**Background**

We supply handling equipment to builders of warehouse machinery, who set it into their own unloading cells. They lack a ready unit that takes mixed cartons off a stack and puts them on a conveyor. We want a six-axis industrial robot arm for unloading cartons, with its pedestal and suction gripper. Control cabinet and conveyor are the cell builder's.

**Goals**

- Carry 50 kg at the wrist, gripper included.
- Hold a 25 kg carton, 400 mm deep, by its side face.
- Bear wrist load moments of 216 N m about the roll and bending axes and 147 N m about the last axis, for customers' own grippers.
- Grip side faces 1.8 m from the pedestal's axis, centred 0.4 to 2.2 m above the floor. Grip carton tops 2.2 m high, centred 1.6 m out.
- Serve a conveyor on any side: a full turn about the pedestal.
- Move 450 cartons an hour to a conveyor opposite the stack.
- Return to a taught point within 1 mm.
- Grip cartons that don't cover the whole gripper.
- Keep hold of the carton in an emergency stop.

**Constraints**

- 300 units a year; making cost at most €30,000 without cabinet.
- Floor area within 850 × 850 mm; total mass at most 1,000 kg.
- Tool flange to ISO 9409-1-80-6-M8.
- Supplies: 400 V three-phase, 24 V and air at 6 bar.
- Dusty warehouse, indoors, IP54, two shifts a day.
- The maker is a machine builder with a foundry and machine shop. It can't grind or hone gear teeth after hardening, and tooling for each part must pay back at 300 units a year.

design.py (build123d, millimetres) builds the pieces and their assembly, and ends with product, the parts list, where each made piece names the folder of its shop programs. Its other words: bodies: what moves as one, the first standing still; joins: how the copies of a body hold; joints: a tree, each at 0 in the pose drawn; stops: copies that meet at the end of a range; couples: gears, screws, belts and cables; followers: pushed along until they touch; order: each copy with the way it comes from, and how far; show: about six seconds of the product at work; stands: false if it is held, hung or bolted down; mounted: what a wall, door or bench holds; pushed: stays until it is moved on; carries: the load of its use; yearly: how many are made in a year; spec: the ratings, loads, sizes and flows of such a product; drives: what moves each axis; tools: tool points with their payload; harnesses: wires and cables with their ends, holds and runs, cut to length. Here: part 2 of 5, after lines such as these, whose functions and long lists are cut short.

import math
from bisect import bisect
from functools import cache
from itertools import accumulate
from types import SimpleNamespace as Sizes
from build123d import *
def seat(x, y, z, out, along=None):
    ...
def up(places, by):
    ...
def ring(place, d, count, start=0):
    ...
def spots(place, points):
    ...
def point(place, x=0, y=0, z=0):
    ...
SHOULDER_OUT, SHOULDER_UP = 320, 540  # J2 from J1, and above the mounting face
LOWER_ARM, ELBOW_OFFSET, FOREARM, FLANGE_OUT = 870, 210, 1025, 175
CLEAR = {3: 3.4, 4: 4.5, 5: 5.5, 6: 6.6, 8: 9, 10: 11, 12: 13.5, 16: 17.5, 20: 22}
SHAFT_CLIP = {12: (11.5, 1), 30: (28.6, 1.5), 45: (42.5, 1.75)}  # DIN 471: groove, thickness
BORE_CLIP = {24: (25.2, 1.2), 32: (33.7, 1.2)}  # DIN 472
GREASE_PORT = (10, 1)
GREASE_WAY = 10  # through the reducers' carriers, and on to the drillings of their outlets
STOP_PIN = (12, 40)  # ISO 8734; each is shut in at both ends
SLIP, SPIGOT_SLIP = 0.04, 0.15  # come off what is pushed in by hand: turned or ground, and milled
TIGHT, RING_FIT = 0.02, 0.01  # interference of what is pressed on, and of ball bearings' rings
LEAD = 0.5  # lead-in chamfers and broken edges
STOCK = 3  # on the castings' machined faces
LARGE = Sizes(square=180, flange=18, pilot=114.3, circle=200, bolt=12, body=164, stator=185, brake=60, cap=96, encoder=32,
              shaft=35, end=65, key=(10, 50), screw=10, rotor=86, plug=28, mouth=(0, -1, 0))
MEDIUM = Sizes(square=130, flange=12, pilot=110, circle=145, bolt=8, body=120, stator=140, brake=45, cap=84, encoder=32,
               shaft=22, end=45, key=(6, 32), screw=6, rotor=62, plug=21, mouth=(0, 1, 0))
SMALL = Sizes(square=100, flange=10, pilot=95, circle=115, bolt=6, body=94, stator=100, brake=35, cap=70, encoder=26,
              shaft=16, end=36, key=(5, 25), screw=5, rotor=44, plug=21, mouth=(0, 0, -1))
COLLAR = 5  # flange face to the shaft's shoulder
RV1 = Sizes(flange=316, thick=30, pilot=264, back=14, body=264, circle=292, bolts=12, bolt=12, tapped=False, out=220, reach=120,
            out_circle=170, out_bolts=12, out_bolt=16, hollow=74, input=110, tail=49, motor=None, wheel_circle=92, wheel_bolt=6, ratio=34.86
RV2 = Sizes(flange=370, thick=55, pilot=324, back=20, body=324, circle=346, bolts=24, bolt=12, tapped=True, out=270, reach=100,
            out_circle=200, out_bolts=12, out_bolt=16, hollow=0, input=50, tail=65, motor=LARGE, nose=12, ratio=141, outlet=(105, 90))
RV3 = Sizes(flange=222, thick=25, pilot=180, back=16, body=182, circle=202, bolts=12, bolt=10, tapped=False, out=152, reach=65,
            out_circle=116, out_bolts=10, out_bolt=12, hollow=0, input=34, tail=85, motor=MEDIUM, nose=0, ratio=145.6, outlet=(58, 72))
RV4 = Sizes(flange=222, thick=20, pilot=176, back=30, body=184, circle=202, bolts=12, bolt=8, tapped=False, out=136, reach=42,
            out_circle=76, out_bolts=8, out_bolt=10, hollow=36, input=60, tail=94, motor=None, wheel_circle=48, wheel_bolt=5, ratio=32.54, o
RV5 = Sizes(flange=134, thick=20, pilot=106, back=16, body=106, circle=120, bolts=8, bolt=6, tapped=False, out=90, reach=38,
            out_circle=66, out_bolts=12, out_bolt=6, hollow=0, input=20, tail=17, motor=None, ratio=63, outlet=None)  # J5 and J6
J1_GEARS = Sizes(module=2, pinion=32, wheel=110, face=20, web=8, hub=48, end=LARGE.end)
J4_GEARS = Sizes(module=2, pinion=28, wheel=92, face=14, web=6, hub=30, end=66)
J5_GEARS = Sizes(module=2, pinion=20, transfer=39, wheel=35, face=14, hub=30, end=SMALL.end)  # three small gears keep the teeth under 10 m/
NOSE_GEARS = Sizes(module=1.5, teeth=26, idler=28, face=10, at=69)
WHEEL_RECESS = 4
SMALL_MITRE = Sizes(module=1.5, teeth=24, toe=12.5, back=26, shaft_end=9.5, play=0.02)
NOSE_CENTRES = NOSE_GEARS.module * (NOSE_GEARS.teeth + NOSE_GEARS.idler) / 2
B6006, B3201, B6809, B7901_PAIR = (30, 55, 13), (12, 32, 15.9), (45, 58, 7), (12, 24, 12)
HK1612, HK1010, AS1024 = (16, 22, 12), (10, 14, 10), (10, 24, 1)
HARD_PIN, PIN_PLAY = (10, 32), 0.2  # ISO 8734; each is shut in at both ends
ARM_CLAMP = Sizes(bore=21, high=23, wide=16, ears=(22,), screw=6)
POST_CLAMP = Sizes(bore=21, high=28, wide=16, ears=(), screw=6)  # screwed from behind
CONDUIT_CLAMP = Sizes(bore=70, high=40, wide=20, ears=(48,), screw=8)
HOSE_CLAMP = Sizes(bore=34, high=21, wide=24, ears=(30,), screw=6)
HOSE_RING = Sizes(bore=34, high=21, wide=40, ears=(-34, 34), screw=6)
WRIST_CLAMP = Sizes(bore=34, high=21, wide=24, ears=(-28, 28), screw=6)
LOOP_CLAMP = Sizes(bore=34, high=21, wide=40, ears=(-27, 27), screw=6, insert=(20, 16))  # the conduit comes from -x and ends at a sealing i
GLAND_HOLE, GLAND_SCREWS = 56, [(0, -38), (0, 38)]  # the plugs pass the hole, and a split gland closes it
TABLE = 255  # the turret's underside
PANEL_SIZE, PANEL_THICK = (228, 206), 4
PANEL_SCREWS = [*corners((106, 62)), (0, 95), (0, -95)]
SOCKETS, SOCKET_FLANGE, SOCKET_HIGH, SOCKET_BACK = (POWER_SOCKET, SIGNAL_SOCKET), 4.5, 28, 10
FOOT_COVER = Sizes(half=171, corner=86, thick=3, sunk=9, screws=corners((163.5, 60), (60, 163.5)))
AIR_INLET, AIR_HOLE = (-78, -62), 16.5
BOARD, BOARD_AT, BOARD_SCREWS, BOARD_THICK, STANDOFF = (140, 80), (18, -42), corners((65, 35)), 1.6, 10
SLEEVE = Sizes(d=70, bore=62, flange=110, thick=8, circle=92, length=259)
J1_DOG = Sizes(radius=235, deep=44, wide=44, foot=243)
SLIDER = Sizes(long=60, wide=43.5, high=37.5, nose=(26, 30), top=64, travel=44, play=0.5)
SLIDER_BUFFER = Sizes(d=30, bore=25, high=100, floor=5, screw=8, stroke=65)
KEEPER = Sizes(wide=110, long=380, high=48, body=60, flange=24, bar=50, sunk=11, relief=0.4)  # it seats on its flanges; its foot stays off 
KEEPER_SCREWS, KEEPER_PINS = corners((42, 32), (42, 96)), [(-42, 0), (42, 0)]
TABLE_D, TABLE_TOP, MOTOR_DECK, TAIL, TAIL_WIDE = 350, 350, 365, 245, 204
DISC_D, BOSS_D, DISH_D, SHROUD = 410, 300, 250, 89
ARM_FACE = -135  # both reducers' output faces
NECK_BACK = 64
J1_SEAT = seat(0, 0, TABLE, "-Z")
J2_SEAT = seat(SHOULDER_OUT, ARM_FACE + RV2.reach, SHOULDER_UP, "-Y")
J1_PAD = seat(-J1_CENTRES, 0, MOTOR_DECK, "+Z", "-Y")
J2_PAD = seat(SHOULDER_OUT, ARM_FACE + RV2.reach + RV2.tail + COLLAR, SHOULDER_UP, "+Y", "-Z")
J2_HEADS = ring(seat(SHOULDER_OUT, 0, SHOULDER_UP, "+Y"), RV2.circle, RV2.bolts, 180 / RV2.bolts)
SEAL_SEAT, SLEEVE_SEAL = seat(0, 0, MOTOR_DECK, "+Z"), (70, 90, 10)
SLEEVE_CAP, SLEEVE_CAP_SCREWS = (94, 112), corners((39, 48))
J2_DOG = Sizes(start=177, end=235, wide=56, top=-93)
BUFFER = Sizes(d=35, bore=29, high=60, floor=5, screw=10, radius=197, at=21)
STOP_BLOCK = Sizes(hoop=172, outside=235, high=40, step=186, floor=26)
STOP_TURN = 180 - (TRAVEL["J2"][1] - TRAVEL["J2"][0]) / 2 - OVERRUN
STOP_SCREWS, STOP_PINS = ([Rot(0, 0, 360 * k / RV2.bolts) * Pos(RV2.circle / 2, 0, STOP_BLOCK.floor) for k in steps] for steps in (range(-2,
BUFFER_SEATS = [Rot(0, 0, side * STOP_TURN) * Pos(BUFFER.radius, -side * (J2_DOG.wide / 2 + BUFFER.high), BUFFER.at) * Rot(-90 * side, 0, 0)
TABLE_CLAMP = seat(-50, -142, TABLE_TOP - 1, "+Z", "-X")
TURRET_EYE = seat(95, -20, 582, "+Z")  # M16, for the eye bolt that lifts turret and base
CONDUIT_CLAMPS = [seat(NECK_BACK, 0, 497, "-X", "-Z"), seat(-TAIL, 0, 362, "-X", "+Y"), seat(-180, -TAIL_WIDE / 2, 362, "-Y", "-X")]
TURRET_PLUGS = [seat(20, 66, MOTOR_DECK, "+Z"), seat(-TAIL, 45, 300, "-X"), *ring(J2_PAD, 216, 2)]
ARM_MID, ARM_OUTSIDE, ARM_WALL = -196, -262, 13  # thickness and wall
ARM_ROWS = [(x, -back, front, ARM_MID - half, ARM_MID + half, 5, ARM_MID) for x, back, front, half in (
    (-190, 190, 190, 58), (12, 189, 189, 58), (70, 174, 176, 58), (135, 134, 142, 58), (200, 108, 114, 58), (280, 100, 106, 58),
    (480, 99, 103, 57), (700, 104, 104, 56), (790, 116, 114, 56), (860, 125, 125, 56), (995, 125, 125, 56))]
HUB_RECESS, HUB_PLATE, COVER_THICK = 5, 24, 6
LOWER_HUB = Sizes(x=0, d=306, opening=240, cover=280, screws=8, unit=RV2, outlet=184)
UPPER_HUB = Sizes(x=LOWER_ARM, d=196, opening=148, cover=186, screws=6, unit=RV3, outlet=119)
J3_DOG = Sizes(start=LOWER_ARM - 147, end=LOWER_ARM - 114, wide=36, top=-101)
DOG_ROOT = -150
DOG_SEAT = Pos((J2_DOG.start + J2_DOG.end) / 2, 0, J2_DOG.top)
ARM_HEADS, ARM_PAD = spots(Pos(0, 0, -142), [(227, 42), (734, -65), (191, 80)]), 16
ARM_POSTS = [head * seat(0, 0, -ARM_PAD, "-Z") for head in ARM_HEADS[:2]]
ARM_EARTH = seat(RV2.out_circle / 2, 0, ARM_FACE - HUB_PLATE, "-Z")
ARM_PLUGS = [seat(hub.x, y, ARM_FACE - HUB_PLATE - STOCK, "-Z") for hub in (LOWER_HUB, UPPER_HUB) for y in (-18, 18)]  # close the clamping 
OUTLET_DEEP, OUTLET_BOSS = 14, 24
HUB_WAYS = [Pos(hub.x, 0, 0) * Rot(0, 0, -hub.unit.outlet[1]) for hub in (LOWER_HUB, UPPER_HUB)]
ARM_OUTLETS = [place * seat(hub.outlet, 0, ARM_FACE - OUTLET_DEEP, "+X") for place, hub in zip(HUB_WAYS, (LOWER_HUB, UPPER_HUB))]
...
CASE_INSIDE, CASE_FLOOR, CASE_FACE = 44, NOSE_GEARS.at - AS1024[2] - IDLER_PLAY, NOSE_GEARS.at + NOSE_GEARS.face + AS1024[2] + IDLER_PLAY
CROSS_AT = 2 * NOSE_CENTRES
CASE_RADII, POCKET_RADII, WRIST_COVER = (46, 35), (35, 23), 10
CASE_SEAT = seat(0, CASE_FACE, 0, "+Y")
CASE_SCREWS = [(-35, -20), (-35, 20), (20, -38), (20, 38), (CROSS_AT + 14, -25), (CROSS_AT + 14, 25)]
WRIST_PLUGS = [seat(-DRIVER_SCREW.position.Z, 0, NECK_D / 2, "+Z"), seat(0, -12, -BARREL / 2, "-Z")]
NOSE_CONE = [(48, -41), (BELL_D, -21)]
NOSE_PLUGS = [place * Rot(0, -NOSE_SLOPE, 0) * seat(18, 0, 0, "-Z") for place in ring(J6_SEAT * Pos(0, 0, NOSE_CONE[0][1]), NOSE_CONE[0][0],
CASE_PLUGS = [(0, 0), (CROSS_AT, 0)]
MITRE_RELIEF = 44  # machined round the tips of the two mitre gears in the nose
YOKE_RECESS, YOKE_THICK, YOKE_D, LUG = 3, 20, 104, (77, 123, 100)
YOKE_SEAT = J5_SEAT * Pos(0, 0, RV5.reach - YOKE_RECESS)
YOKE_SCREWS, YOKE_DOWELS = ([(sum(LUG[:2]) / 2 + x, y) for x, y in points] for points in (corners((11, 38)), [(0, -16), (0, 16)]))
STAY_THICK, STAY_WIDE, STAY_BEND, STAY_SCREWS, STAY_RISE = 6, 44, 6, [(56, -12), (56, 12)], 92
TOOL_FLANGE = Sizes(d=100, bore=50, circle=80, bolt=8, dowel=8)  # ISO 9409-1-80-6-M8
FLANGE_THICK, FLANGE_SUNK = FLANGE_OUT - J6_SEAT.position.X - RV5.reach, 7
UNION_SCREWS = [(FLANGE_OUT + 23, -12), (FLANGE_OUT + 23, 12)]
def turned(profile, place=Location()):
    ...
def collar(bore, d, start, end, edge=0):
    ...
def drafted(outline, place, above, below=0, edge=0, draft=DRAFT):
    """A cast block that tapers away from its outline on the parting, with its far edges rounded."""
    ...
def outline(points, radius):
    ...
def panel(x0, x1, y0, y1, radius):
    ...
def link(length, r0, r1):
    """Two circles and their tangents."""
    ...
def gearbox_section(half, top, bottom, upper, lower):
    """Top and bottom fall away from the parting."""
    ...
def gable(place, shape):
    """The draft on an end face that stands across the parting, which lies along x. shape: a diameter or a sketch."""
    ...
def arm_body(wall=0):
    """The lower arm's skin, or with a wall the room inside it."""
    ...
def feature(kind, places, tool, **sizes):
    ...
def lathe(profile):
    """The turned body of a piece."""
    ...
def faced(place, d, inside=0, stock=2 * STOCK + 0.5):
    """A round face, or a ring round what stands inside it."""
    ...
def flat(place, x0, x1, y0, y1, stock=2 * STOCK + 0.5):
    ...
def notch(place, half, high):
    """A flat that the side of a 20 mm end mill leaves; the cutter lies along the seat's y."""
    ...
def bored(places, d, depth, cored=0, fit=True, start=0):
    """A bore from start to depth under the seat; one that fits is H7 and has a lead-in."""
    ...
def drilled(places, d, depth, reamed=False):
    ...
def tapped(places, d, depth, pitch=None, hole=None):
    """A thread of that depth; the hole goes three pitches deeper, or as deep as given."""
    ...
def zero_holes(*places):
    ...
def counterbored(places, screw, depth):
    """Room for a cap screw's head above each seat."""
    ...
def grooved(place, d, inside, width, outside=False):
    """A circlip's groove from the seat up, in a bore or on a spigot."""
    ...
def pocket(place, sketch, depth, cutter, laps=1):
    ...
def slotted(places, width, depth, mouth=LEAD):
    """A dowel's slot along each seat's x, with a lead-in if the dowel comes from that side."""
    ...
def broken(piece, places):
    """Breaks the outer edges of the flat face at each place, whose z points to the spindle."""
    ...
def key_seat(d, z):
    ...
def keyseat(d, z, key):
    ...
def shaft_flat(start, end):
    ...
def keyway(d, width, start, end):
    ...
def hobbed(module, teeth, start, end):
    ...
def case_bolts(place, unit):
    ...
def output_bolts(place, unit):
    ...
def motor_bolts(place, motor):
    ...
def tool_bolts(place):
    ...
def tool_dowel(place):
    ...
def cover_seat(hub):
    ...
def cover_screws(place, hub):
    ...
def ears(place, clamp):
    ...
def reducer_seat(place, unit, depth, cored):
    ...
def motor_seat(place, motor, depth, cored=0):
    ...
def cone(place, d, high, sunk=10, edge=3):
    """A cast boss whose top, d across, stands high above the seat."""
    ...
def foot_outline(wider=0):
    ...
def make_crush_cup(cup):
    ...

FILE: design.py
def make_stop_keeper():
    top, foot, under = Pos(0, 0, KEEPER.flange), seat(0, 0, KEEPER.flange - KEEPER.high + KEEPER.relief, "-Z"), seat(0, 0, 0, "-Z")
    x, y = KEEPER.wide / 2 + 15, KEEPER.long / 2 + 15
    half, end = (SLIDER.wide + SLIDER.play) / 2, SLIDER.long / 2 + SLIDER_BUFFER.high + SLIDER.travel
    slot, reach = SLIDER.nose[0] / 2 + 1, SLIDER.nose[1] / 2 + SLIDER.travel + SLIDER_BUFFER.stroke + 9
    with BuildPart() as keeper:
        Box(KEEPER.wide, KEEPER.long, KEEPER.bar)
        flat(foot, -x, x, -y, y)
        for span in ((-x, -KEEPER.body / 2), (KEEPER.body / 2, x)):
            flat(under, *span, -y, y, KEEPER.bar / 2 + 1)
        pocket(foot, panel(-half, half, -end, end, 8.4), SLIDER.high + SLIDER.play - KEEPER.relief, 16, laps=2)
        flat(top, -x, x, -y, y)
        pocket(top, panel(-slot, slot, -reach, reach, 8.4), KEEPER.high - SLIDER.high, 16)
        drilled(spots(top, KEEPER_SCREWS), CLEAR[10], KEEPER.flange + 1)
        counterbored(up(spots(top, KEEPER_SCREWS), -KEEPER.sunk), 10, KEEPER.sunk)
        drilled(spots(under, KEEPER_PINS[:1]), STOP_PIN[0], STOP_PIN[1] / 2 + PIN_PLAY, reamed=True)
        slotted(spots(under, KEEPER_PINS[1:]), STOP_PIN[0] + SLIP, STOP_PIN[1] / 2 + PIN_PLAY)  # across the slider's way, so both dowels take its thrust
        drilled(spots(top, KEEPER_PINS), 5, 6)  # vents for the dowels' holes
        broken(keeper, [top])
    return keeper.part


def make_base_cover():
    with BuildPart() as cover:
        with BuildSketch():
            add(foot_outline())
            with Locations(*FOOT_COVER.screws):
                Circle(CLEAR[5] / 2, mode=Mode.SUBTRACT)
        extrude(amount=FOOT_COVER.thick)
    return cover.part


def socket_screws(place):
    return [hole for size in SOCKETS for hole in spots(place * size.at, size.screws)]


def make_connector_plate():
    with BuildPart() as plate:
        with BuildSketch():
            RectangleRounded(*PANEL_SIZE, 8)
            with Locations(*PANEL_SCREWS):
                Circle(CLEAR[6] / 2, mode=Mode.SUBTRACT)
            for size in SOCKETS:
                with Locations(size.at):
                    RectangleRounded(*size.window, 3, mode=Mode.SUBTRACT)
            with Locations(AIR_INLET):
                Circle(AIR_HOLE / 2, mode=Mode.SUBTRACT)
        extrude(amount=PANEL_THICK)
        drilled(spots(Pos(*BOARD_AT, PANEL_THICK), BOARD_SCREWS), CLEAR[3], PANEL_THICK + 1)
        tapped(socket_screws(Pos(0, 0, PANEL_THICK)), 4, PANEL_THICK + 2)
    return plate.part


def make_cable_sleeve():
    with BuildPart() as sleeve:
        lathe([(SLEEVE.bore, -SLEEVE.thick, 2), (SLEEVE.flange, -SLEEVE.thick, LEAD), (SLEEVE.flange, 0, LEAD), (SLEEVE.d - SLIP, 0),
               (SLEEVE.d - SLIP, SLEEVE.length, 1), (SLEEVE.bore, SLEEVE.length, 1.5)])
        drilled(ring(seat(0, 0, -SLEEVE.thick, "-Z"), SLEEVE.circle, 4, 45), CLEAR[6], SLEEVE.thick + 1)
    return sleeve.part


# ---------------------------------------------------------------- turret


def turret_casting():
    side = seat(0, 0, 0, "-Y")  # x forward, y up
    disc = seat(SHOULDER_OUT, 0, SHOULDER_UP, "+Y")
    dish = J2_PAD.position.Y + STOCK
    with BuildPart() as casting:
        add(turned([(0, TABLE - 2.5), (TABLE_D, TABLE - 2.5), (TABLE_D, TABLE_TOP, -16), (0, TABLE_TOP)]))
        add([gable(J1_SEAT * Pos(0, 0, 2.5), TABLE_D), gable(Pos(0, 0, TABLE_TOP), TABLE_D - 32)])
        add(drafted(panel(-TAIL - 4, NECK_BACK + 20, TABLE + 6, MOTOR_DECK + 5, 14), side, TAIL_WIDE / 2 + STOCK, TAIL_WIDE / 2, edge=10))
        add(drafted(outline([(NECK_BACK - 5, 300), (150, 258), (390, 358), (300, 580), (NECK_BACK - 5, 580)], 30), side, 86, 28, edge=14))
        add(drafted(outline([(NECK_BACK + 4, 300), (136, 300), (136, 425), (NECK_BACK + 4, 425)], 22), side, 60, 105, edge=14))
        add(turned([(0, -SHROUD - STOCK), (DISC_D - 3, -SHROUD - STOCK), (DISC_D + 2, 0), (DISC_D - 6, STOCK + 2), (BOSS_D + 6, STOCK + 2, -6),
                    (BOSS_D, dish + 16, -10), (0, dish + 16)], disc))
        add(drafted(panel(-78, -22, TABLE_TOP - 30, TABLE_CLAMP.position.Z + 8, 8), side, 180, edge=3))  # the clamp's pad
        add(drafted(panel(73, 125, 560, TURRET_EYE.position.Z + 3.5, 5), side, 42, 6, edge=2))  # the eye bolt's pad
        add(drafted(panel(J1_DOG.radius - J1_DOG.deep / 2, J1_DOG.radius + J1_DOG.deep / 2, J1_DOG.foot - STOCK, 312, 3), side, J1_DOG.wide / 2, J1_DOG.wide / 2, edge=2))
        add(turned([(0, dish), (DISH_D, dish, -3), (DISH_D + 8, dish + 20), (0, dish + 20)], disc), mode=Mode.SUBTRACT)
        add(turned([(0, -80), (108, -80), (102, -56, -3), (RV2.input + 14, -56), (RV2.input + 12, J2_SEAT.position.Y), (RV2.input + 13, -33), (BOSS_D - 40, -33, -8),
                    (RV2.pilot - 10, -22), (RV2.pilot - 8, STOCK), (RV2.flange - 6, STOCK, -3), (RV2.flange - 2, 70), (0, 70)], J2_SEAT), mode=Mode.SUBTRACT)
        for x, y, z, half, deep in ((96, 29, 500, 50, 16), (102, 106, 384, 24, 66)):  # lightening pockets
            add(drafted(panel(-19, 19, -half, half, 16), seat(x, y, z, "-Y"), deep, edge=6, draft=3), mode=Mode.SUBTRACT)
    return casting.part


def neck_room():
    return outline([(80, 358), (180, 358), (180, 292), (280, 333), (206, 365), (140, 430), (115, 500), (112, 548), (80, 548)], 8)


def turret_room():
    with BuildPart() as room:
        add(Solid.extrude(Plane.XZ.offset(2) * neck_room().face(), (0, -88, 0)))
        add(drafted(panel(20 - TAIL, -60, -82, 82, 20), Pos(0, 0, TABLE + 30), 42, edge=6))
        add(turned([(0, TABLE - 10), (RV1.pilot - 8, TABLE - 10), (RV1.pilot - 8, TABLE + 14), (236, TABLE + 22), (236, 327, -5), (0, 327)]))
        add(turned([(0, -82), (78, -82, -6), (78, 10), (0, 10)], J1_PAD))
        add(turned([(0, -40), (SLEEVE.d + 6, -40), (SLEEVE.d + 6, -17), (SLEEVE_SEAL[1] - 5, -17), (SLEEVE_SEAL[1] - 5, 10), (0, 10)], SEAL_SEAT))
    return room.part


def make_turret():
    with BuildPart() as turret:
        add(turret_casting())
        add(turret_room(), mode=Mode.SUBTRACT)
        faced(J1_SEAT, TABLE_D + 10, stock=9)
        flat(seat(J1_DOG.radius, 0, J1_DOG.foot, "-Z"), -32, 32, -36, 36)
        reducer_seat(J1_SEAT, RV1, 18, RV1.pilot - 8)
        rim = J2_SEAT * Pos(0, 0, SHROUD + J2_SEAT.position.Y)
        faced(rim, DISC_D + 4)
        bored([rim], RV2.flange + 4, SHROUD + J2_SEAT.position.Y - 6, RV2.flange - 6, fit=False)
        faced(J2_SEAT, RV2.flange + 4, stock=6)
        bored([J2_SEAT], RV2.pilot, RV2.back + 1, RV2.pilot - 10)
        drilled(case_bolts(J2_SEAT, RV2), CLEAR[RV2.bolt], 40)
        flat(CONDUIT_CLAMPS[2], -20, 20, -20, 66)
        tapped(ears(CONDUIT_CLAMPS[2], CONDUIT_CLAMP), CONDUIT_CLAMP.screw, 14)
        faced(J2_PAD, DISH_D - 8)
        motor_seat(J2_PAD, LARGE, 20, 100)
        counterbored(J2_HEADS, RV2.bolt, 30)
        tapped(TURRET_PLUGS[2:], GREASE_PORT[0], 10, GREASE_PORT[1], 42)
        flat(SEAL_SEAT, -TAIL - 15, NECK_BACK - 17, -115, 115, 7)
        flat(TABLE_CLAMP, -40, 40, -36.5, 50, 12)
        tapped(ears(TABLE_CLAMP, LOOP_CLAMP), LOOP_CLAMP.screw, 13)
        faced(TURRET_EYE, 38)
        tapped([TURRET_EYE], 16, 28, hole=36)
        motor_seat(J1_PAD, LARGE, 20, 78)
        bored([SEAL_SEAT], SLEEVE_SEAL[1], SLEEVE_SEAL[2], SLEEVE_SEAL[1] - 5)
        tapped(spots(SEAL_SEAT, SLEEVE_CAP_SCREWS), 5, 12)
        tapped(TURRET_PLUGS[:1], GREASE_PORT[0], 10, GREASE_PORT[1], 42)
        notch(seat(NECK_BACK, -29, 497, "-X", "-Z"), 95, 115)
        notch(seat(-TAIL, 22, 329, "-X", "-Y"), 48, 80)
        tapped([hole for place in CONDUIT_CLAMPS[:2] for hole in ears(place, CONDUIT_CLAMP)], 8, 14)
        tapped(TURRET_PLUGS[1:2], GREASE_PORT[0], 10, GREASE_PORT[1], 28)
        zero_holes(seat(0, -TABLE_D / 2, 300, "-Y"), seat(SHOULDER_OUT + DISC_D / 2, -60, SHOULDER_UP, "+X"))
    return turret.part


def make_sleeve_cap():
    with BuildPart() as cap:
        with BuildSketch():
            RectangleRounded(*SLEEVE_CAP, 8)
            Circle(GLAND_HOLE / 2, mode=Mode.SUBTRACT)
            with Locations(*SLEEVE_CAP_SCREWS):
                Circle(CLEAR[5] / 2, mode=Mode.SUBTRACT)
        extrude(amount=COVER_THICK)
        tapped(spots(Pos(0, 0, COVER_THICK), GLAND_SCREWS), 5, COVER_THICK + 2)
    return cap.part


def make_pinion(motor, gears):
    start, tip = gears.end - gears.face - 2, gears.module * (gears.pinion + 2)
    with BuildPart() as pinion:
        lathe([(motor.shaft, COLLAR, LEAD), (gears.hub, COLLAR, LEAD), (gears.hub, start, -1), (tip, start, LEAD), (tip, gears.end, LEAD), (motor.shaft, gears.end, LEAD)])
        hobbed(gears.module, gears.pinion, start, gears.end)
        keyway(motor.shaft, motor.key[0], COLLAR, gears.end)
    return pinion.part


def make_centre_gear(unit, gears):
    tip, floor = gears.module * (gears.wheel + 2), WHEEL_RECESS + gears.web
    with BuildPart() as wheel:
        lathe([(unit.hollow + 2, WHEEL_RECESS), (unit.input, WHEEL_RECESS), (unit.input, 0, LEAD), (tip, 0, LEAD), (tip, gears.face, LEAD),
               (tip - 32, gears.face, LEAD), (tip - 32, floor, -2), (unit.hollow + 2, floor, LEAD)])
        drilled(ring(Pos(0, 0, floor), unit.wheel_circle, 6), CLEAR[unit.wheel_bolt], gears.web + 1)
        hobbed(gears.module, gears.wheel, 0, gears.face)
    return wheel.part


def make_j1_pinion():
    return make_pinion(LARGE, J1_GEARS)


def make_j1_centre_gear():
    return make_centre_gear(RV1, J1_GEARS)


def sector(inside, outside, half_angle):
    with BuildSketch() as sketch:
        Circle(outside)
        Circle(inside, mode=Mode.SUBTRACT)
        Polygon((0, 0), *(Vector(9 * outside, 0).rotate(Axis.Z, side * half_angle) for side in (-1, 1)), align=None, mode=Mode.INTERSECT)
    return sketch.sketch


def stop_outline():
    with BuildSketch() as sketch:
        add(sector(STOP_BLOCK.hoop - 2, STOP_BLOCK.outside, STOP_TURN))
        for end in BUFFER_SEATS:
            split(bisect_by=Plane(end), keep=Keep.BOTTOM)
        Circle(STOP_BLOCK.hoop)
        fillet(sketch.vertices().sort_by_distance((0, 0, 0))[:2], 8)
        Circle(RV2.body / 2 - STOCK, mode=Mode.SUBTRACT)
    return sketch.sketch


def make_stop_block():
    top = Pos(0, 0, STOP_BLOCK.high)
    with BuildSketch() as step:
        add(sector(STOP_BLOCK.step - 36, STOP_BLOCK.step, 35))
        fillet(step.vertices().filter_by(lambda v: abs(v.Y) > 1), 12)
    with BuildPart() as block:
        extrude(stop_outline(), STOP_BLOCK.high)
        broken(block, [top, seat(0, 0, 0, "-Z")])
        pocket(top, step.sketch, STOP_BLOCK.high - STOP_BLOCK.floor, 20)
        bored([seat(0, 0, 0, "-Z")], RV2.body + SPIGOT_SLIP, STOP_BLOCK.high + 0.5, RV2.body - 2 * STOCK)  # the reducer is bought, so the play is in the bore
        drilled(STOP_SCREWS, CLEAR[RV2.bolt] - 0.5, STOP_BLOCK.floor + 1)
        drilled(STOP_PINS, 5, 8)  # vents for the dowels' slots
        slotted([pin * seat(0, 0, -STOP_BLOCK.floor, "-Z") for pin in STOP_PINS], STOP_PIN[0] + SPIGOT_SLIP, STOP_PIN[1] / 2 + PIN_PLAY)
        tapped(BUFFER_SEATS, BUFFER.screw, 18)
    return block.part


def make_buffer():
    return make_crush_cup(BUFFER)


# ---------------------------------------------------------------- lower arm


def lower_arm_casting():
    inside = ARM_FACE + HUB_RECESS + STOCK
    with BuildPart() as casting:
        add(arm_body())
        for hub in (LOWER_HUB, UPPER_HUB):
            add(turned([(0, ARM_OUTSIDE - STOCK), (hub.d, ARM_OUTSIDE - STOCK), (hub.d + 20, ARM_MID), (hub.d, inside), (0, inside)], Pos(hub.x, 0, 0)))
            add(cone(seat(hub.x, 0, ARM_FACE, "-Z"), 64, 7), mode=Mode.SUBTRACT)  # clears the input shaft's screw
        for dog, stock in ((J2_DOG, STOCK), (J3_DOG, 0)):
            add(drafted(panel(dog.start, dog.end, -dog.wide / 2 - 1, dog.wide / 2 + 1, 5), Pos(0, 0, DOG_ROOT), dog.top + stock - DOG_ROOT, edge=2))
        for place, hub in zip(HUB_WAYS, (LOWER_HUB, UPPER_HUB)):
            add(drafted(panel(hub.d / 2 - 10, hub.outlet + 0.5, -OUTLET_BOSS / 2, OUTLET_BOSS / 2, 5), place * Pos(0, 0, ARM_FACE - OUTLET_DEEP - 26), 35.5, edge=3))
        add(drafted(panel(ARM_EYE.position.X - 20, ARM_EYE.position.X, -19, 19, 4), Pos(0, 0, ARM_MID), 18, 18, edge=2))
    return casting.part


def lower_arm_room():
    plate = ARM_FACE - HUB_PLATE - STOCK
    with BuildPart() as room:
        add(arm_body(ARM_WALL))
        for hub in (LOWER_HUB, UPPER_HUB):
            with Locations((hub.x, 0, 0)):
                add(turned([(0, plate), (hub.d - 20, plate), (hub.d + 10, ARM_FACE), (0, ARM_FACE)]), mode=Mode.SUBTRACT)
                add(turned([(0, ARM_OUTSIDE), (hub.d + 10, ARM_OUTSIDE), (hub.d - 14, ARM_OUTSIDE + 27), (0, ARM_OUTSIDE + 27)]), mode=Mode.SUBTRACT)
                add(collar(0, hub.opening - 2 * STOCK, ARM_OUTSIDE - STOCK - 1, ARM_MID))
        for x, d in ((J2_DOG.start + 10, 130), (J3_DOG.end - 8, 80)):  # the wall is thicker under the dogs
            add(cone(seat(x, 0, DOG_ROOT, "-Z"), d, 7, 4), mode=Mode.SUBTRACT)
        add([cone(post, 30, 0, 12) for post in ARM_POSTS], mode=Mode.SUBTRACT)
        add([cone(ARM_EYE * Rot(180, 0, 0), 28, 32, 0), *(outlet * collar(0, OUTLET_BOSS, -45, 0) for outlet in ARM_OUTLETS)], mode=Mode.SUBTRACT)
    return room.part


def make_lower_arm():
    with BuildPart() as arm:
        add(lower_arm_casting())
        add(lower_arm_room(), mode=Mode.SUBTRACT)
        for hub in (LOWER_HUB, UPPER_HUB):
            face = Pos(hub.x, 0, ARM_FACE + HUB_RECESS)
            faced(face, hub.d + 10)
            bored([face], hub.unit.out, HUB_RECESS)
            drilled(output_bolts(Pos(hub.x, 0, ARM_FACE), hub.unit), CLEAR[hub.unit.out_bolt], HUB_PLATE + STOCK + 2)
        bored([place * Pos(hub.unit.outlet[0], 0, ARM_FACE) for place, hub in zip(HUB_WAYS, (LOWER_HUB, UPPER_HUB))], GREASE_WAY, OUTLET_DEEP + 5, fit=False)
        faced(DOG_SEAT, 90)
        bored(up(ARM_HEADS, 5), 16, 5, fit=False)
        drilled(ARM_HEADS[:2], CLEAR[POST_CLAMP.screw], ARM_PAD + 2)
        tapped(ARM_HEADS[2:], 6, ARM_PAD + 2)
        for hub in (LOWER_HUB, UPPER_HUB):
            faced(cover_seat(hub), hub.d + 10)
            bored([cover_seat(hub)], hub.opening, 32, hub.opening - 2 * STOCK, fit=False)
            faced(seat(hub.x, 0, ARM_FACE - HUB_PLATE, "-Z"), hub.opening - 4, hub.unit.out_circle - 32)
            tapped(cover_screws(cover_seat(hub), hub), 6, 12)
        tapped(ARM_PLUGS, GREASE_PORT[0], 10, GREASE_PORT[1], 22)
        tapped([ARM_EARTH], 6, 13)
        for outlet, hub in zip(ARM_OUTLETS, (LOWER_HUB, UPPER_HUB)):
            tapped([outlet], GREASE_PORT[0], 10, GREASE_PORT[1], hub.outlet - hub.unit.outlet[0] - 1)
        tapped([ARM_EYE], 12, 21)
        zero_holes(seat(0, ARM_ROWS[0][2] + LEAD, ARM_MID, "+Y"), seat(LOWER_ARM, ARM_ROWS[-1][1] - 1, ARM_MID, "-Y"))
        broken(arm, [rim for hub in (LOWER_HUB, UPPER_HUB) for rim in (Pos(hub.x, 0, ARM_FACE + HUB_RECESS), cover_seat(hub))])
    return arm.part


def make_hub_cover(hub):
    with BuildPart() as cover:
        with BuildSketch():
            Circle(hub.cover / 2)
            Circle(GLAND_HOLE / 2, mode=Mode.SUBTRACT)
            with Locations(*cover_screws(Location(), hub)):
                Circle(CLEAR[6] / 2, mode=Mode.SUBTRACT)
        extrude(amount=COVER_THICK)
        tapped(spots(Pos(0, 0, COVER_THICK), GLAND_SCREWS), 5, COVER_THICK + 2)
    return cover.part


def make_shoulder_cover():
    return make_hub_cover(LOWER_HUB)


def make_elbow_cover():
    return make_hub_cover(UPPER_HUB)


# ---------------------------------------------------------------- elbow


def gearbox_body(rows):
    return Solid.make_loft([seat(x, 0, ELBOW_OFFSET, "+X") * gearbox_section(*sizes).wire() for x, *sizes in rows])


def gearbox_end(row, out):
    return gable(seat(row[0], 0, ELBOW_OFFSET, out, "+Z"), Rot(0, 0, -90) * gearbox_section(*row[1:]))


def elbow_lug():
    side, right, tip = seat(0, 0, 0, "-Y"), STOCK - J3_SEAT.position.Y, ELBOW_BUFFER.at + ELBOW_BUFFER.d / 2 + 2
    flanks = [tuple(point(LUG_FLANKS[sense], x, sense * y)[:2]) for sense in (1, -1) for x, y in ((-45, -STOCK), (14, -STOCK), (14, 9))[::sense]]
    with BuildPart() as lug:
        add([drafted(outline(flanks, 7), side, tip, edge=2), drafted(outline(HAUNCH, 10), side, 95, edge=6)])
        add(turned([(0, right), (BARREL_D + 2, right), (BARREL_D + 6, tip + 1), (0, tip + 1)], side), mode=Mode.SUBTRACT)  # the reducer passes
    return lug.part


def elbow_saddle():
    blend = SADDLE_BLEND
    with BuildPart() as saddle:
        add(drafted(outline(SADDLE, 10), seat(0, 0, 0, "-Y"), STOCK - J3_SEAT.position.Y, blend.at.position.Y + blend.radius - 2))
        fillet(saddle.edges().group_by(Axis.Y)[0], 6)
        add(turned([(blend.belly, 0, -blend.radius), (700, 0), (700, 20), (blend.belly, 20)], blend.at), mode=Mode.SUBTRACT)
        fillet(saddle.edges(Select.NEW).sort_by(Axis.Y)[:-1], 6)
    return saddle.part


def elbow_casting():
    side, top = seat(0, 0, 0, "-Y"), ELBOW_OFFSET + GEARBOX_TOP
    left, right = J3_PAD.position.Y + STOCK, STOCK - J3_SEAT.position.Y
    with BuildPart() as casting:
        add([gearbox_body(GEARBOX_ROWS), gearbox_end(GEARBOX_ROWS[0], "-X"), gearbox_end(GEARBOX_ROWS[-1], "+X")])
        add(turned([(0, -left), (BARREL_D + 2, -left, -6), (BARREL_D + 4, 0), (BARREL_D, right), (0, right)], side))
        add([elbow_saddle(), elbow_lug()])
        add(drafted(panel(GEARBOX_BACK - 1, GEARBOX_FRONT - 2, top - 62, top + STOCK, 10), side, 34, 34, edge=6))  # the boom's pad
        add(turned([(0, 2), (RV3.pilot - 12, 2, -3), (RV3.pilot - 6, right + 1), (0, right + 1)], side), mode=Mode.SUBTRACT)
    return casting.part


def elbow_room():
    with BuildSketch() as rib:
        Circle(GEARBOX_RIB.d / 2 + 50)
        Circle(GEARBOX_RIB.d / 2, mode=Mode.SUBTRACT)
        split(bisect_by=Plane.XZ)
    with BuildPart() as room:
        add(gearbox_body(GEAR_ROOM_ROWS))
        add(J4_SEAT * collar(0, RV4.pilot - 2 * STOCK, -40, 10))
        add(PLATE_SEAT * Pos(0, GEARBOX_RIB.rise, 10) * Solid.extrude(rib.sketch.face(), (0, 0, -10 - GEARBOX_RIB.deep)), mode=Mode.SUBTRACT)
        add([cone(place * Rot(180, 0, 0), 18, 22) for place in spots(PLATE_SEAT, PLATE_SCREWS)], mode=Mode.SUBTRACT)  # bosses for the motor plate's screws
        add(drafted(outline(SADDLE_POCKET, 14), seat(0, J3_PAD.position.Y + STOCK + 1, 0, "-Y"), 54, edge=8))
    return room.part

def make_elbow_housing():
    with BuildPart() as housing:
        add(elbow_casting())
        add(elbow_room(), mode=Mode.SUBTRACT)
        faced(J4_SEAT, 270, stock=7)
        bored([J4_SEAT], RV4.pilot, RV4.back + 4, RV4.pilot - 2 * STOCK)
        tapped(case_bolts(J4_SEAT, RV4), RV4.bolt, 18)
        flat(PLATE_SEAT, -192, 192, -GEARBOX_ROWS[0][3] - 1.8, 185, 10)
        tapped(spots(PLATE_SEAT, PLATE_SCREWS), 6, 12)
        drilled(spots(PLATE_SEAT, PLATE_DOWELS), PLATE_DOWEL, 12, reamed=True)
        faced(J3_SEAT, BARREL_D + 1)
        reducer_seat(J3_SEAT, RV3, 23, RV3.pilot - 10)
        bored([J3_SEAT], RV3.input + 10, 95, fit=False, start=66)
        faced(J3_PAD, 206)
        flat(BRACKET_SEAT, -130, 20, -130, 40)
        motor_seat(J3_PAD, MEDIUM, 15, RV3.input + 10)
        tapped(spots(BRACKET_SEAT, BRACKET_SCREWS), 8, 14)
        tapped(ELBOW_PLUGS, GREASE_PORT[0], 10, GREASE_PORT[1], 25)
        flat(BOOM_SEAT, GEARBOX_BACK - 10, GEARBOX_FRONT + 10, -45, 45)
        tapped(spots(BOOM_SEAT, BOOM_SCREWS), 6, 13)
        tapped([ELBOW_EYE], 12, 24)
        flat(ELBOW_CLAMP, -32, 20, -16, 40)
        tapped(ears(ELBOW_CLAMP, ARM_CLAMP), ARM_CLAMP.screw, 13)
        for place in ELBOW_BUFFER_SEATS:
            flat(place, -50, 25, -17, 17)
        tapped(ELBOW_BUFFER_SEATS, ELBOW_BUFFER.screw, 8)
        zero_holes(seat(-BARREL_D / 2 - 1, -50, 0, "-X"), seat(GEARBOX_FRONT - 12, -120, ELBOW_OFFSET, "-Y"))
    return housing.part


def make_elbow_buffer():
    return make_crush_cup(ELBOW_BUFFER)


def make_motor_plate():
    top = Pos(0, 0, PLATE_THICK)
    with BuildPart() as plate:
        extrude(gearbox_section(*GEARBOX_ROWS[0][1:]), PLATE_THICK)
        bored(WRIST_PADS[:2], SMALL.pilot, PLATE_THICK + 0.5)
        bored([top], LANTERN_PILOT, 2)
        bored([top], B6006[1], PLATE_THICK + 0.5, start=2)
        tapped([hole for pad in WRIST_PADS for hole in motor_bolts(pad, SMALL)], SMALL.bolt, PLATE_THICK + 2)
        drilled(spots(top, PLATE_SCREWS), CLEAR[6], PLATE_THICK + 1)
        drilled(spots(top, PLATE_DOWELS[:1]), PLATE_DOWEL, PLATE_THICK + 2, reamed=True)
        slotted(spots(top, PLATE_DOWELS[1:]), PLATE_DOWEL + SLIP, PLATE_THICK + 0.5, mouth=0)
        tapped(PLATE_PLUGS, GREASE_PORT[0], PLATE_THICK + 2, GREASE_PORT[1])
        bored([TRANSFER_SEAT], TRANSFER.boss, TRANSFER.sunk)
        tapped([TRANSFER_SEAT * Pos(0, 0, -TRANSFER.sunk)], 8, PLATE_THICK + 2)
    return plate.part


def make_motor_lantern():
    top = Pos(0, 0, LANTERN)
    with BuildPart() as lantern:
        with BuildSketch(Plane.XY.offset(-1.5)):
            RectangleRounded(SMALL.square + 4, SMALL.square + 4, 12)
        extrude(amount=LANTERN + 1.5)
        spigot(seat(0, 0, 0, "-Z"), LANTERN_PILOT - SPIGOT_SLIP, 1.5, 150)
        faced(top, 150, stock=2)
        bored([top], SMALL.pilot, 5)
        bored([top], LANTERN_BORE, LANTERN + 2, fit=False, start=5)
        drilled(motor_bolts(top, SMALL), CLEAR[SMALL.bolt], LANTERN + 1)
        tapped(LANTERN_PLUGS, GREASE_PORT[0], 10, GREASE_PORT[1], 30)
    return lantern.part


def j4_bolts(place, numbers):
    return [case_bolts(place, RV4)[k] for k in numbers]


def make_loop_bracket():
    with BuildPart() as bracket:
        with BuildSketch():
            add(outline([(-80, -12), (-113, -12), (-144, -127), (-101, -139), (-52, -76)], 6))
            Circle(RV4.body / 2 + 0.5, mode=Mode.SUBTRACT)
            with Locations(*j4_bolts(Location(), LOOP_BOLTS)):
                Circle(CLEAR[RV4.bolt] / 2, mode=Mode.SUBTRACT)
        extrude(amount=LOOP_THICK)
        tapped(ears(LOOP_FOOT, LOOP_CLAMP), LOOP_CLAMP.screw, LOOP_THICK + 2)
    return bracket.part


def make_j4_pinion():
    return make_pinion(SMALL, J4_GEARS)


def make_j4_centre_gear():
    return make_centre_gear(RV4, J4_GEARS)


def make_j5_pinion():
    return make_pinion(SMALL, J5_GEARS)


def make_j5_wheel():
    (hub, length), tip, start = J5_WHEEL_HUB, J5_GEARS.module * (J5_GEARS.wheel + 2), TRANSFER.teeth
    end = start + J5_GEARS.face
    with BuildPart() as wheel:
        lathe([(J5_SHAFT.d, 0, LEAD), (hub - 7, 0, LEAD), (hub - 7, start, -1), (tip, start, LEAD), (tip, end, LEAD), (hub, end, -1),
               (hub, length, LEAD), (J5_SHAFT.d, length, LEAD)])
        hobbed(J5_GEARS.module, J5_GEARS.wheel, start, end)
        keyway(J5_SHAFT.d, SHAFT_KEY[0], 0, length)
    return wheel.part


def make_transfer_gear():
    tip, race, (groove, clip) = J5_GEARS.module * (J5_GEARS.transfer + 2), B3201[1], BORE_CLIP[B3201[1]]
    start, end = TRANSFER.teeth, TRANSFER.teeth + J5_GEARS.face
    with BuildPart() as gear:
        lathe([(27, TRANSFER.start, 0.3), (TRANSFER.hub, TRANSFER.start, LEAD), (TRANSFER.hub, start, -1), (tip, start, LEAD), (tip, end, LEAD), (TRANSFER.hub, end, -1),
               (TRANSFER.hub, TRANSFER.end, LEAD), (race, TRANSFER.end, 0.3), (race, TRANSFER.bearing), (27, TRANSFER.bearing)])
        grooved(Pos(0, 0, TRANSFER.bearing + B3201[2]), groove, race - 2, clip + 0.1)
        hobbed(J5_GEARS.module, J5_GEARS.transfer, start, end)
    return gear.part


def make_transfer_stud():  # it ends inside the bearing, so that the screw's washer clamps the inner ring
    boss, end = TRANSFER.boss - SLIP / 2, TRANSFER.bearing + B3201[2] - 0.3
    with BuildPart() as stud:
        lathe([(0, -TRANSFER.sunk), (boss, -TRANSFER.sunk, 0.3), (boss, TRANSFER.bearing, 0.3), (B3201[0], TRANSFER.bearing), (B3201[0], end, 0.3), (0, end)])
        drilled([seat(0, 0, -TRANSFER.sunk, "-Z")], 8.4, end + TRANSFER.sunk + 1)
    return stud.part


def boom_clamps():
    return [Pos(x, HOSE_SIDE, BOOM_THICK) * Rot(0, 0, 180) for x in (BOOM[0] + 15, *HOSE_RINGS)]


def boom_outline():
    return panel(*BOOM, HOSE_SIDE - 44, HOSE_SIDE + 44, 8)


def make_hose_boom():
    with BuildPart() as boom:
        with BuildSketch():
            add(boom_outline())
        extrude(amount=BOOM_THICK)
        broken(boom, [seat(BOOM[0], HOSE_SIDE, 0, "-Z"), Pos(BOOM[0], HOSE_SIDE, BOOM_THICK)])
        drilled(spots(Pos(0, 0, BOOM_THICK), BOOM_HOLES), CLEAR[6], BOOM_THICK + 1)
        tapped([hole for place, clamp in zip(boom_clamps(), (HOSE_CLAMP, HOSE_RING, HOSE_RING)) for hole in ears(place, clamp)], 6, BOOM_THICK + 2)
    return boom.part


def make_boom_post():
    with BuildPart() as post:
        with BuildSketch():
            add(panel(-POST_HALF, POST_HALF, 70, GEARBOX_TOP, 3))
            Circle(RV4.body / 2 + 0.5, mode=Mode.SUBTRACT)
            with Locations(*j4_bolts(Location(), POST_BOLTS)), Locations((-4, 0)):  # open toward the reducer's body
                SlotCenterToCenter(8, CLEAR[RV4.bolt], mode=Mode.SUBTRACT)
        extrude(amount=POST_THICK)
        tapped([POST_SCREW], 6, 12)
    return post.part


def make_valve_bracket():
    with BuildPart() as bracket:
        with BuildSketch():
            add(outline([(-176, -155), (-120, -155), (-100, -138), (-16, -138), (-16, -90), (-72, -90), (-72, 26), (-104, 26), (-176, -12)], 8))
            with Locations(*BRACKET_SCREWS):
                Circle(CLEAR[8] / 2, mode=Mode.SUBTRACT)
        extrude(amount=BRACKET_THICK)
        tapped([*ears(BRACKET_CLAMP, ARM_CLAMP), *spots(Pos(*VALVE_AT, BRACKET_THICK), VALVE_SCREWS)], 6, BRACKET_THICK + 2)
    return bracket.part


# ---------------------------------------------------------------- forearm


def make_forearm_root():
    length = ROOT_END - ROOT_START
    with BuildPart() as root:
        lathe([(SHAFT_SEAL[1], 0, LEAD), (RV4.out, 0), (RV4.out, -4, LEAD), (ROOT_D + 14, -4, LEAD), (ROOT_D + 14, 14, 2), (ROOT_D, 18), (ROOT_D, length, LEAD),
               (ROOT_BORE, length, LEAD), (ROOT_BORE, ROOT_FLOOR, -1), (RV4.hollow, ROOT_FLOOR), (RV4.hollow, SHAFT_SEAL[2]), SHAFT_SEAL[1:]])
        drilled(output_bolts(seat(0, 0, 0, "-Z"), RV4), CLEAR[RV4.out_bolt], ROOT_FLOOR + 1)
        tapped(ring(Pos(0, 0, length), TUBE.rear_circle, 12, 15), 8, 22)
        zero_holes(seat(-ROOT_D / 2 - 7, 0, 6, "-X"))
    return root.part


def forearm_casting():
    end, neck = TUBE_LENGTH + NECK_SPIGOT + STOCK, TUBE_LENGTH - TUBE.front_thick - 2
    with BuildPart() as casting:
        add(turned([(0, -6), (TUBE.rear, -6), (TUBE.rear, TUBE.rear_thick + 2), (TUBE.root, TUBE.rear_thick + 4.5), (TUBE.root, TUBE.taper[0], -300),
                    (TUBE.tip, TUBE.taper[1], -300), (TUBE.tip, neck - 2.5), (TUBE.front, neck), (TUBE.front, TUBE_LENGTH + STOCK), (B6006[1] + 8, end - 1), (0, end + 2)]))
        add(gable(seat(0, 0, -6, "-Z", "+Y"), TUBE.rear))
        add(cone(seat(TUBE.root / 2, 0, TUBE_BOSS, "+X"), 34, 7, 15, 6))
    return casting.part


def forearm_room():
    return turned([(0, -12), (TUBE.root - 2 * TUBE.wall, -12), (TUBE.root - 2 * TUBE.wall, TUBE.taper[0]), (TUBE.tip - 2 * TUBE.wall, TUBE.taper[1]),
                   (TUBE.tip - 2 * TUBE.wall, TUBE_LENGTH - 40), (42, TUBE_LENGTH - 12), (42, TUBE_LENGTH + 14), (0, TUBE_LENGTH + 14)])


def spigot(place, d, high, face, end=True):
    """A spigot on a face, with its end faced unless another stands on it."""
    if end:
        faced(place * Pos(0, 0, high), face)
    tool = turned([(d, 0), (face, 0), (face, high), (d - 2 * LEAD, high), (d, high - LEAD)])
    feature("spigot", [place], tool, d=face, inside=d, stock=high)


def forearm_heads():
    return ring(Pos(0, 0, TUBE.rear_thick), TUBE.rear_circle, 12, 15), ring(seat(0, 0, TUBE_LENGTH - TUBE.front_thick, "-Z"), TUBE.front_circle, 8, 22.5)


def make_forearm():
    rear, front = seat(0, 0, 0, "-Z"), Pos(0, 0, TUBE_LENGTH)
    with BuildPart() as forearm:
        add(forearm_casting())
        add(forearm_room(), mode=Mode.SUBTRACT)
        spigot(rear, ROOT_BORE - SPIGOT_SLIP, 4, TUBE.rear + 6)
        grooved(rear * Pos(0, 0, -TUBE.rear_thick - 5), TUBE.rear + 4, TUBE.root + 2, 5, outside=True)  # under the screws' heads
        drilled(ring(rear, TUBE.rear_circle, 12, 15), CLEAR[8], TUBE.rear_thick + 1)
        spigot(front, B6006[1] - SPIGOT_SLIP, NECK_SPIGOT, TUBE.front + 6)
        bored([front * Pos(0, 0, NECK_SPIGOT)], 49, 4, 42, fit=False)  # bears on the outer ring alone
        grooved(front * Pos(0, 0, -TUBE.front_thick - 5), TUBE.front + 4, TUBE.tip + 2, 5, outside=True)
        drilled(ring(front, TUBE.front_circle, 8, 22.5), CLEAR[8], TUBE.front_thick + 1)
        broken(forearm, [rear, *up([rear], -TUBE.rear_thick), front, *up([front], -TUBE.front_thick)])
    return forearm.part


J5_KEYS = (GEARBOX_BACK + 12, FOREARM - DRIVER_BACK + 10)
J5_CLIPS = (GEARBOX_BACK - B6006[2] - 1.55, GEARBOX_BACK + J5_WHEEL_HUB[1] + 0.05, *(FOREARM - NECK + NECK_SPIGOT + z for z in (-1.55, B6006[2] + 0.05)))
J6_KEY = J6_SHAFT.start + 10


def make_j5_shaft():
    d, (groove, clip) = J5_SHAFT.d, SHAFT_CLIP[J5_SHAFT.d]
    grooves = [p for z in J5_CLIPS for p in ((d, z - 0.05), (groove, z - 0.05), (groove, z + clip + 0.05), (d, z + clip + 0.05))]
    (_, cup, wide), race, seal = HK1612, B7901_PAIR[1], INNER_SEAL[1]
    with BuildPart() as shaft:
        lathe([(cup, J5_SHAFT.start, 0.3), (d, J5_SHAFT.start, LEAD), *grooves, (d, J5_SHAFT.end, LEAD), (race, J5_SHAFT.end, 0.3), (race, J6_BEARING),
               (seal, J6_BEARING, 0.1), (seal, INNER_SEAL_AT), (J5_SHAFT.bore, INNER_SEAL_AT), (J5_SHAFT.bore, J5_SHAFT.start + wide), (cup, J5_SHAFT.start + wide)])
        grooved(Pos(0, 0, J6_BEARING + B7901_PAIR[2]), BORE_CLIP[race][0], race - 2, BORE_CLIP[race][1] + 0.1)
        for z in J5_KEYS:
            keyseat(d, z, SHAFT_KEY)
        drilled([key_seat(d, STEADY_AT)], 4, d + 1)  # the steady bush is sighted through these holes, and bonded through them
    return shaft.part


def mitre_groove(toe, outward):
    """For the circlip in front of a J6 mitre gear."""
    groove, clip = SHAFT_CLIP[J6_SHAFT.tip]
    grooved(Pos(0, 0, toe if outward > 0 else toe - clip - 0.1), J6_SHAFT.tip + 2, groove, clip + 0.1, outside=True)


def make_j6_shaft():
    with BuildPart() as shaft:
        lathe([(0, J6_SHAFT.start), (J6_SHAFT.d, J6_SHAFT.start, LEAD), (J6_SHAFT.d, J6_BEARING, LEAD), (J6_SHAFT.tip, J6_BEARING),
               (J6_SHAFT.tip, J6_SHAFT.end, LEAD), (0, J6_SHAFT.end)])
        mitre_groove(FOREARM - SMALL_MITRE.toe, 1)
        keyseat(J6_SHAFT.d, J6_KEY, SHAFT_KEY)
        shaft_flat(FOREARM - SMALL_MITRE.back, J6_SHAFT.end)
    return shaft.part


def make_spacer(bore, d, length):
    with BuildPart() as spacer:
        lathe([(bore, 0, 0.3), (d, 0, 0.3), (d, length, 0.3), (bore, length, 0.3)])
    return spacer.part


def make_bearing_spacer():  # its length takes up the end play
    return make_spacer(49, B6006[1] - 0.2, NECK_SPACER)


def make_mitre_spacer():  # its length sets the backlash
    return make_spacer(12.1, 17, CROSS_BEARING - SMALL_MITRE.back)


# ---------------------------------------------------------------- wrist


def wrist_casting():
    face, left = J5_SEAT.position.Y - STOCK, seat(0, 0, 0, "+Y")
    with BuildPart() as casting:
        add(left * collar(0, BARREL, face, TRUNNION_END))
        add(turned([(0, STOCK), (TUBE.front, STOCK), (TUBE.front, -19, -4), (NECK_D, -21, -8), (NECK_D, 20 - NECK), (0, 20 - NECK)], NECK_SEAT))
        fillet(casting.edges(Select.NEW), NECK_BLEND)
        add(turned([(0, face), (BELL_D, face), (BELL_D, -33, -4), (BARREL, -28), (0, -28)], left))
        fillet(casting.edges(Select.NEW).filter_by_position(Axis.Y, face + 1, 0), BELL_BLEND)
        add(turned([(0, TRUNNION_END + 4), (0, BARREL_TOP + 5), (BELL_D, BARREL_TOP + 1), (BELL_D, TRUNNION_END + 4)], left), mode=Mode.SUBTRACT)
        fillet(casting.edges(Select.NEW).filter_by_position(Axis.Y, BARREL_TOP, BARREL_TOP + 3), 5)
        add(turned([(0, BARREL_TOP), (52, BARREL_TOP), (52, TRUNNION_END + 2), (0, TRUNNION_END + 4)], left))
        add([gable(J5_SEAT * Pos(0, 0, STOCK), BELL_D), gable(NECK_SEAT * Pos(0, 0, STOCK), TUBE.front)])
    return casting.part


def wrist_room():
    with BuildPart() as room:
        add(turned([(0, -65), (MITRE_ROOM, -65), (MITRE_ROOM, MITRE_CEILING - 2, -3), (20, MITRE_CEILING - 2), (20, TRUNNION_END + 4), (0, TRUNNION_END + 4)], seat(0, 0, 0, "+Y")))
        add(NECK_SEAT * collar(0, 49, 20 - NECK, 10))
    return room.part


def cross_bearing_seat(place, face):
    """For a 3201 bearing and its circlip; the place lies on the wrist's middle plane."""
    (groove, clip), top = BORE_CLIP[B3201[1]], place * Pos(0, 0, face)
    bored([top], 27, face - 28, fit=False)
    bored([top], B3201[1], face - CROSS_BEARING, 27)
    grooved(place * Pos(0, 0, CROSS_BEARING + B3201[2]), groove, B3201[1] - 2, clip + 0.1)


def make_wrist_housing():
    left, (groove, clip) = seat(0, 0, 0, "+Y"), SHAFT_CLIP[B6809[0]]
    with BuildPart() as housing:
        add(wrist_casting())
        add(wrist_room(), mode=Mode.SUBTRACT)
        faced(J5_SEAT, BELL_D + 6)
        reducer_seat(J5_SEAT, RV5, 12, MITRE_ROOM)
        faced(seat(0, MITRE_CEILING, 0, "-Y"), MITRE_ROOM - 2, 36, 4)
        spigot(left * Pos(0, 0, BARREL_TOP), B6809[0], TRUNNION_END - BARREL_TOP, BARREL + 6)
        grooved(left * Pos(0, 0, TRUNNION + B6809[2]), B6809[0] + 2, groove, clip + 0.15, outside=True)
        cross_bearing_seat(left, TRUNNION_END)
        faced(NECK_SEAT, TUBE.front + 6)
        bored([NECK_SEAT], B6006[1], NECK - DRIVER_BACK, 49)
        tapped(ring(NECK_SEAT, TUBE.front_circle, 8, 22.5), 8, 23)
        tapped(WRIST_PLUGS, GREASE_PORT[0], 15, GREASE_PORT[1])
        zero_holes(seat(0, -45, -BELL_D / 2, "-Z"))
    return housing.part


def make_seal_sleeve():  # also the shoulder for the tilt bearing's inner ring
    bore, length = B6809[0] - TIGHT, TRUNNION - BARREL_TOP
    with BuildPart() as sleeve:
        lathe([(bore, 0, LEAD), (TILT_SEAL[0], 0, 0.3), (TILT_SEAL[0], length, 1), (bore, length, 0.3)])
    return sleeve.part


def tilting_body_casting():
    side, bulge = seat(0, CASE_INSIDE + 1, 0, "+Y"), 53
    with BuildPart() as casting:
        add(side * Solid.extrude(link(CROSS_AT, *CASE_RADII).face(), (0, 0, CASE_FACE + STOCK - CASE_INSIDE - 1)))
        fillet(casting.edges().group_by(Axis.Y)[0], 3)
        add([gable(CASE_SEAT * Pos(0, 0, STOCK), link(CROSS_AT, *CASE_RADII)), gable(side * Rot(180, 0, 0), link(CROSS_AT, *(r - 3 for r in CASE_RADII)))])
        add(turned([(0, -28), (bulge, -26, -5), (bulge, CASE_INSIDE + 5), (0, CASE_INSIDE + 5)], seat(CROSS_AT, 0, 0, "+Y")))
        add(drafted(panel(CROSS_AT, CROSS_AT + 25, -20, CASE_INSIDE + 8, 3), Location(), bulge / 2 - 0.5, bulge / 2 - 0.5))
        add([turned([(0, -42), NOSE_CONE[0], (*NOSE_CONE[1], -4), (BELL_D, STOCK), (0, STOCK)], J6_SEAT), gable(J6_SEAT * Pos(0, 0, STOCK), BELL_D)])
        add(drafted(panel(LUG[0], LUG[1], YOKE_SEAT.position.Y - STOCK - 1, -22, 5), Location(), LUG[2] / 2, LUG[2] / 2, edge=3))
    return casting.part


def case_room(start, end):
    return seat(0, start, 0, "+Y") * Solid.extrude(link(CROSS_AT, *(r - 2 for r in POCKET_RADII)).face(), (0, 0, end - start))


def tilting_body_room():
    with BuildPart() as room:
        add(seat(CROSS_AT, -21, 0, "+Y") * Solid.extrude(link(24, 21, 21).face(), (0, 0, 51)))
        add(J6_SEAT * collar(0, RV5.pilot - 2 * STOCK, 2 - RV5.back, 10))
        add(case_room(CASE_FLOOR - 1, CASE_FACE + 8))
        add([cone(seat(x, CASE_FLOOR, 0, "+Y"), d, 2, 2, 1) for x, d in ((NOSE_CENTRES, 26), (CROSS_AT, 38))], mode=Mode.SUBTRACT)
    return room.part


def make_tilting_body():
    floor = CASE_SEAT * Pos(0, 0, CASE_FLOOR - CASE_FACE)
    with BuildPart() as body:
        add(tilting_body_casting())
        add(tilting_body_room(), mode=Mode.SUBTRACT)
        flat(CASE_SEAT, -55, CROSS_AT + 45, -55, 55)
        pocket(CASE_SEAT, link(CROSS_AT, *POCKET_RADII), CASE_FACE - CASE_FLOOR, 16)
        for x, d in ((NOSE_CENTRES, 34), (CROSS_AT, 42)):
            faced(floor * Pos(x, 0, 0), d, stock=3)
        bored([floor], SEAL_SHOULDER[0], CASE_FLOOR - CASE_INSIDE + 1, fit=False)
        bored([floor], B6809[1], CASE_FLOOR - SEAL_SHOULDER[1], SEAL_SHOULDER[0])
        cross_bearing_seat(seat(CROSS_AT, 0, 0, "+Y"), CASE_FLOOR)
        grooved(seat(CROSS_AT, 13, 0, "+Y"), MITRE_RELIEF, 20, 8)
        drilled([floor * Pos(NOSE_CENTRES, 0, 0)], HARD_PIN[0], CASE_FLOOR - IDLER_PIN_AT + PIN_PLAY, reamed=True)
        tapped(spots(CASE_SEAT, CASE_SCREWS), 4, 12)
        faced(J6_SEAT, BELL_D + 6)
        reducer_seat(J6_SEAT, RV5, 12, 0)
        bored([J6_SEAT], MITRE_RELIEF, 31, 36, fit=False, start=RV5.back + 1)
        flat(YOKE_SEAT, LUG[0] - 10, LUG[1] + 10, -LUG[2] / 2 - 10, LUG[2] / 2 + 10)
        tapped(spots(YOKE_SEAT, YOKE_SCREWS), 10, 21)
        drilled(spots(YOKE_SEAT, YOKE_DOWELS), HARD_PIN[0], HARD_PIN[1] / 2 + PIN_PLAY, reamed=True)
        tapped(NOSE_PLUGS, GREASE_PORT[0], 10, GREASE_PORT[1], 24)
        zero_holes(seat(J6_SEAT.position.X - 9, 0, -BELL_D / 2, "-Z"))
    return body.part


def make_wrist_cover():
    with BuildPart() as cover:
        extrude(link(CROSS_AT, *CASE_RADII), WRIST_COVER)
        drilled(spots(Pos(0, 0, WRIST_COVER), CASE_SCREWS), CLEAR[4], WRIST_COVER + 1)
        tapped(spots(Pos(0, 0, WRIST_COVER), CASE_PLUGS), GREASE_PORT[0], WRIST_COVER + 2, GREASE_PORT[1])
        drilled([seat(NOSE_CENTRES, 0, 0, "-Z")], HARD_PIN[0], IDLER_PIN_AT + HARD_PIN[1] + PIN_PLAY - CASE_FACE, reamed=True)  # carries the idler pin's outer end
    return cover.part


def yoke_heads():
    return output_bolts(Pos(0, 0, YOKE_THICK - 9), RV5), spots(Pos(0, 0, YOKE_THICK), YOKE_SCREWS)


def make_yoke():
    top = Pos(0, 0, YOKE_THICK)
    with BuildPart() as yoke:
        with BuildSketch() as sketch:
            Circle(YOKE_D / 2)
            Rectangle(LUG[1], YOKE_D, align=(Align.MIN, Align.CENTER))
            fillet(sketch.vertices().group_by(Axis.X)[-1], 8)
        extrude(amount=YOKE_THICK)
        hub, lug = yoke_heads()
        counterbored(hub, RV5.out_bolt, 9)
        drilled(hub, CLEAR[RV5.out_bolt], YOKE_THICK - 8)
        drilled(lug, CLEAR[10], YOKE_THICK + 1)
        tapped(spots(top, STAY_SCREWS), 6, 12)
        drilled(spots(top, YOKE_DOWELS), 5, 6)  # vents for the dowels' holes
        bored([seat(0, 0, 0, "-Z")], RV5.out, YOKE_RECESS)
        hole, slot = spots(seat(0, 0, 0, "-Z"), YOKE_DOWELS)
        drilled([hole], HARD_PIN[0], HARD_PIN[1] / 2 + PIN_PLAY, reamed=True)
        slotted([slot * Rot(0, 0, 90)], HARD_PIN[0] + SLIP, HARD_PIN[1] / 2 + PIN_PLAY)
        zero_holes(seat(0, -YOKE_D / 2, YOKE_THICK / 2, "-Y"))
    return yoke.part


def make_cross_shaft():
    tip, start = NOSE_GEARS.module * (NOSE_GEARS.teeth + 2), NOSE_GEARS.at
    foot, end, shoulder = SMALL_MITRE.shaft_end, start + NOSE_GEARS.face, CROSS_BEARING + B3201[2]
    with BuildPart() as shaft:
        lathe([(0, foot), (B3201[0], foot, LEAD), (B3201[0], shoulder), (17, shoulder), (17, start, -1), (tip, start, LEAD), (tip, end, LEAD), (0, end)])
        mitre_groove(SMALL_MITRE.toe, -1)
        shaft_flat(foot, SMALL_MITRE.back)
        hobbed(NOSE_GEARS.module, NOSE_GEARS.teeth, start, end)
    return shaft.part


def make_idler():
    tip, face = NOSE_GEARS.module * (NOSE_GEARS.idler + 2), NOSE_GEARS.face
    with BuildPart() as idler:
        lathe([(HK1010[1], 0, 0.3), (tip, 0, LEAD), (tip, face, LEAD), (HK1010[1], face, 0.3)])
        hobbed(NOSE_GEARS.module, NOSE_GEARS.idler, 0, face)
    return idler.part


def make_tool_flange():
    back = -FLANGE_THICK
    heads = output_bolts(Pos(0, 0, -FLANGE_SUNK), RV5)
    with BuildPart() as flange:
        lathe([(0, back - 3), (TOOL_FLANGE.d, back - 3, LEAD), (TOOL_FLANGE.d, 0, 1), (0, 0)])
        bored([Location()], TOOL_FLANGE.bore, 7)
        bored([seat(0, 0, back - 3, "-Z")], RV5.out, 3)
        counterbored(heads, RV5.out_bolt, FLANGE_SUNK)
        drilled(heads, CLEAR[RV5.out_bolt], FLANGE_THICK - FLANGE_SUNK + 1)
        tapped(tool_bolts(Location()), TOOL_FLANGE.bolt, FLANGE_THICK + 6)
        drilled(tool_dowel(Location()), TOOL_FLANGE.dowel, 10, reamed=True)
        zero_holes(seat(0, -TOOL_FLANGE.d / 2, back / 2, "-Y"))
    return flange.part


STAY_HEAD = (2 * WRIST_CLAMP.ears[1] + 20, 32)
STAY_CLAMP = seat(-WRIST_CLAMP.high, 0, STAY_RISE - STAY_HEAD[1] / 2, "+X", "+Z")


def make_torque_stay():  # holds the rotary union's ring and the end of the hose
    back, end = -WRIST_CLAMP.high - STAY_THICK, UNION_SCREWS[0][0] + 12
    with BuildPart() as stay:
        with BuildSketch(Plane.XZ) as section:
            Polygon((back, 0), (end, 0), (end, STAY_THICK), (back + STAY_THICK, STAY_THICK), (back + STAY_THICK, STAY_RISE), (back, STAY_RISE), align=None)
            fillet(section.vertices().sort_by_distance((back + STAY_THICK, STAY_THICK, 0))[0], STAY_BEND)
            fillet(section.vertices().sort_by_distance((back, 0, 0))[0], STAY_BEND + STAY_THICK)
        extrude(amount=STAY_WIDE / 2, both=True)
        with Locations((back, 0, STAY_RISE)):
            Box(STAY_THICK, *STAY_HEAD, align=(Align.MIN, Align.CENTER, Align.MAX))
        with Locations(*spots(Location(), STAY_SCREWS + UNION_SCREWS)):
            Hole(CLEAR[6] / 2)
        tapped(ears(STAY_CLAMP, WRIST_CLAMP), WRIST_CLAMP.screw, STAY_THICK + 2)
    return stay.part


# ---------------------------------------------------------------- head


def rear_dowel():
    return [place * Rot(180, 0, 0) for place in tool_dowel(Location())]


def dowel_hole(places, depth):
    drilled(places, TOOL_FLANGE.dowel, depth, reamed=True)
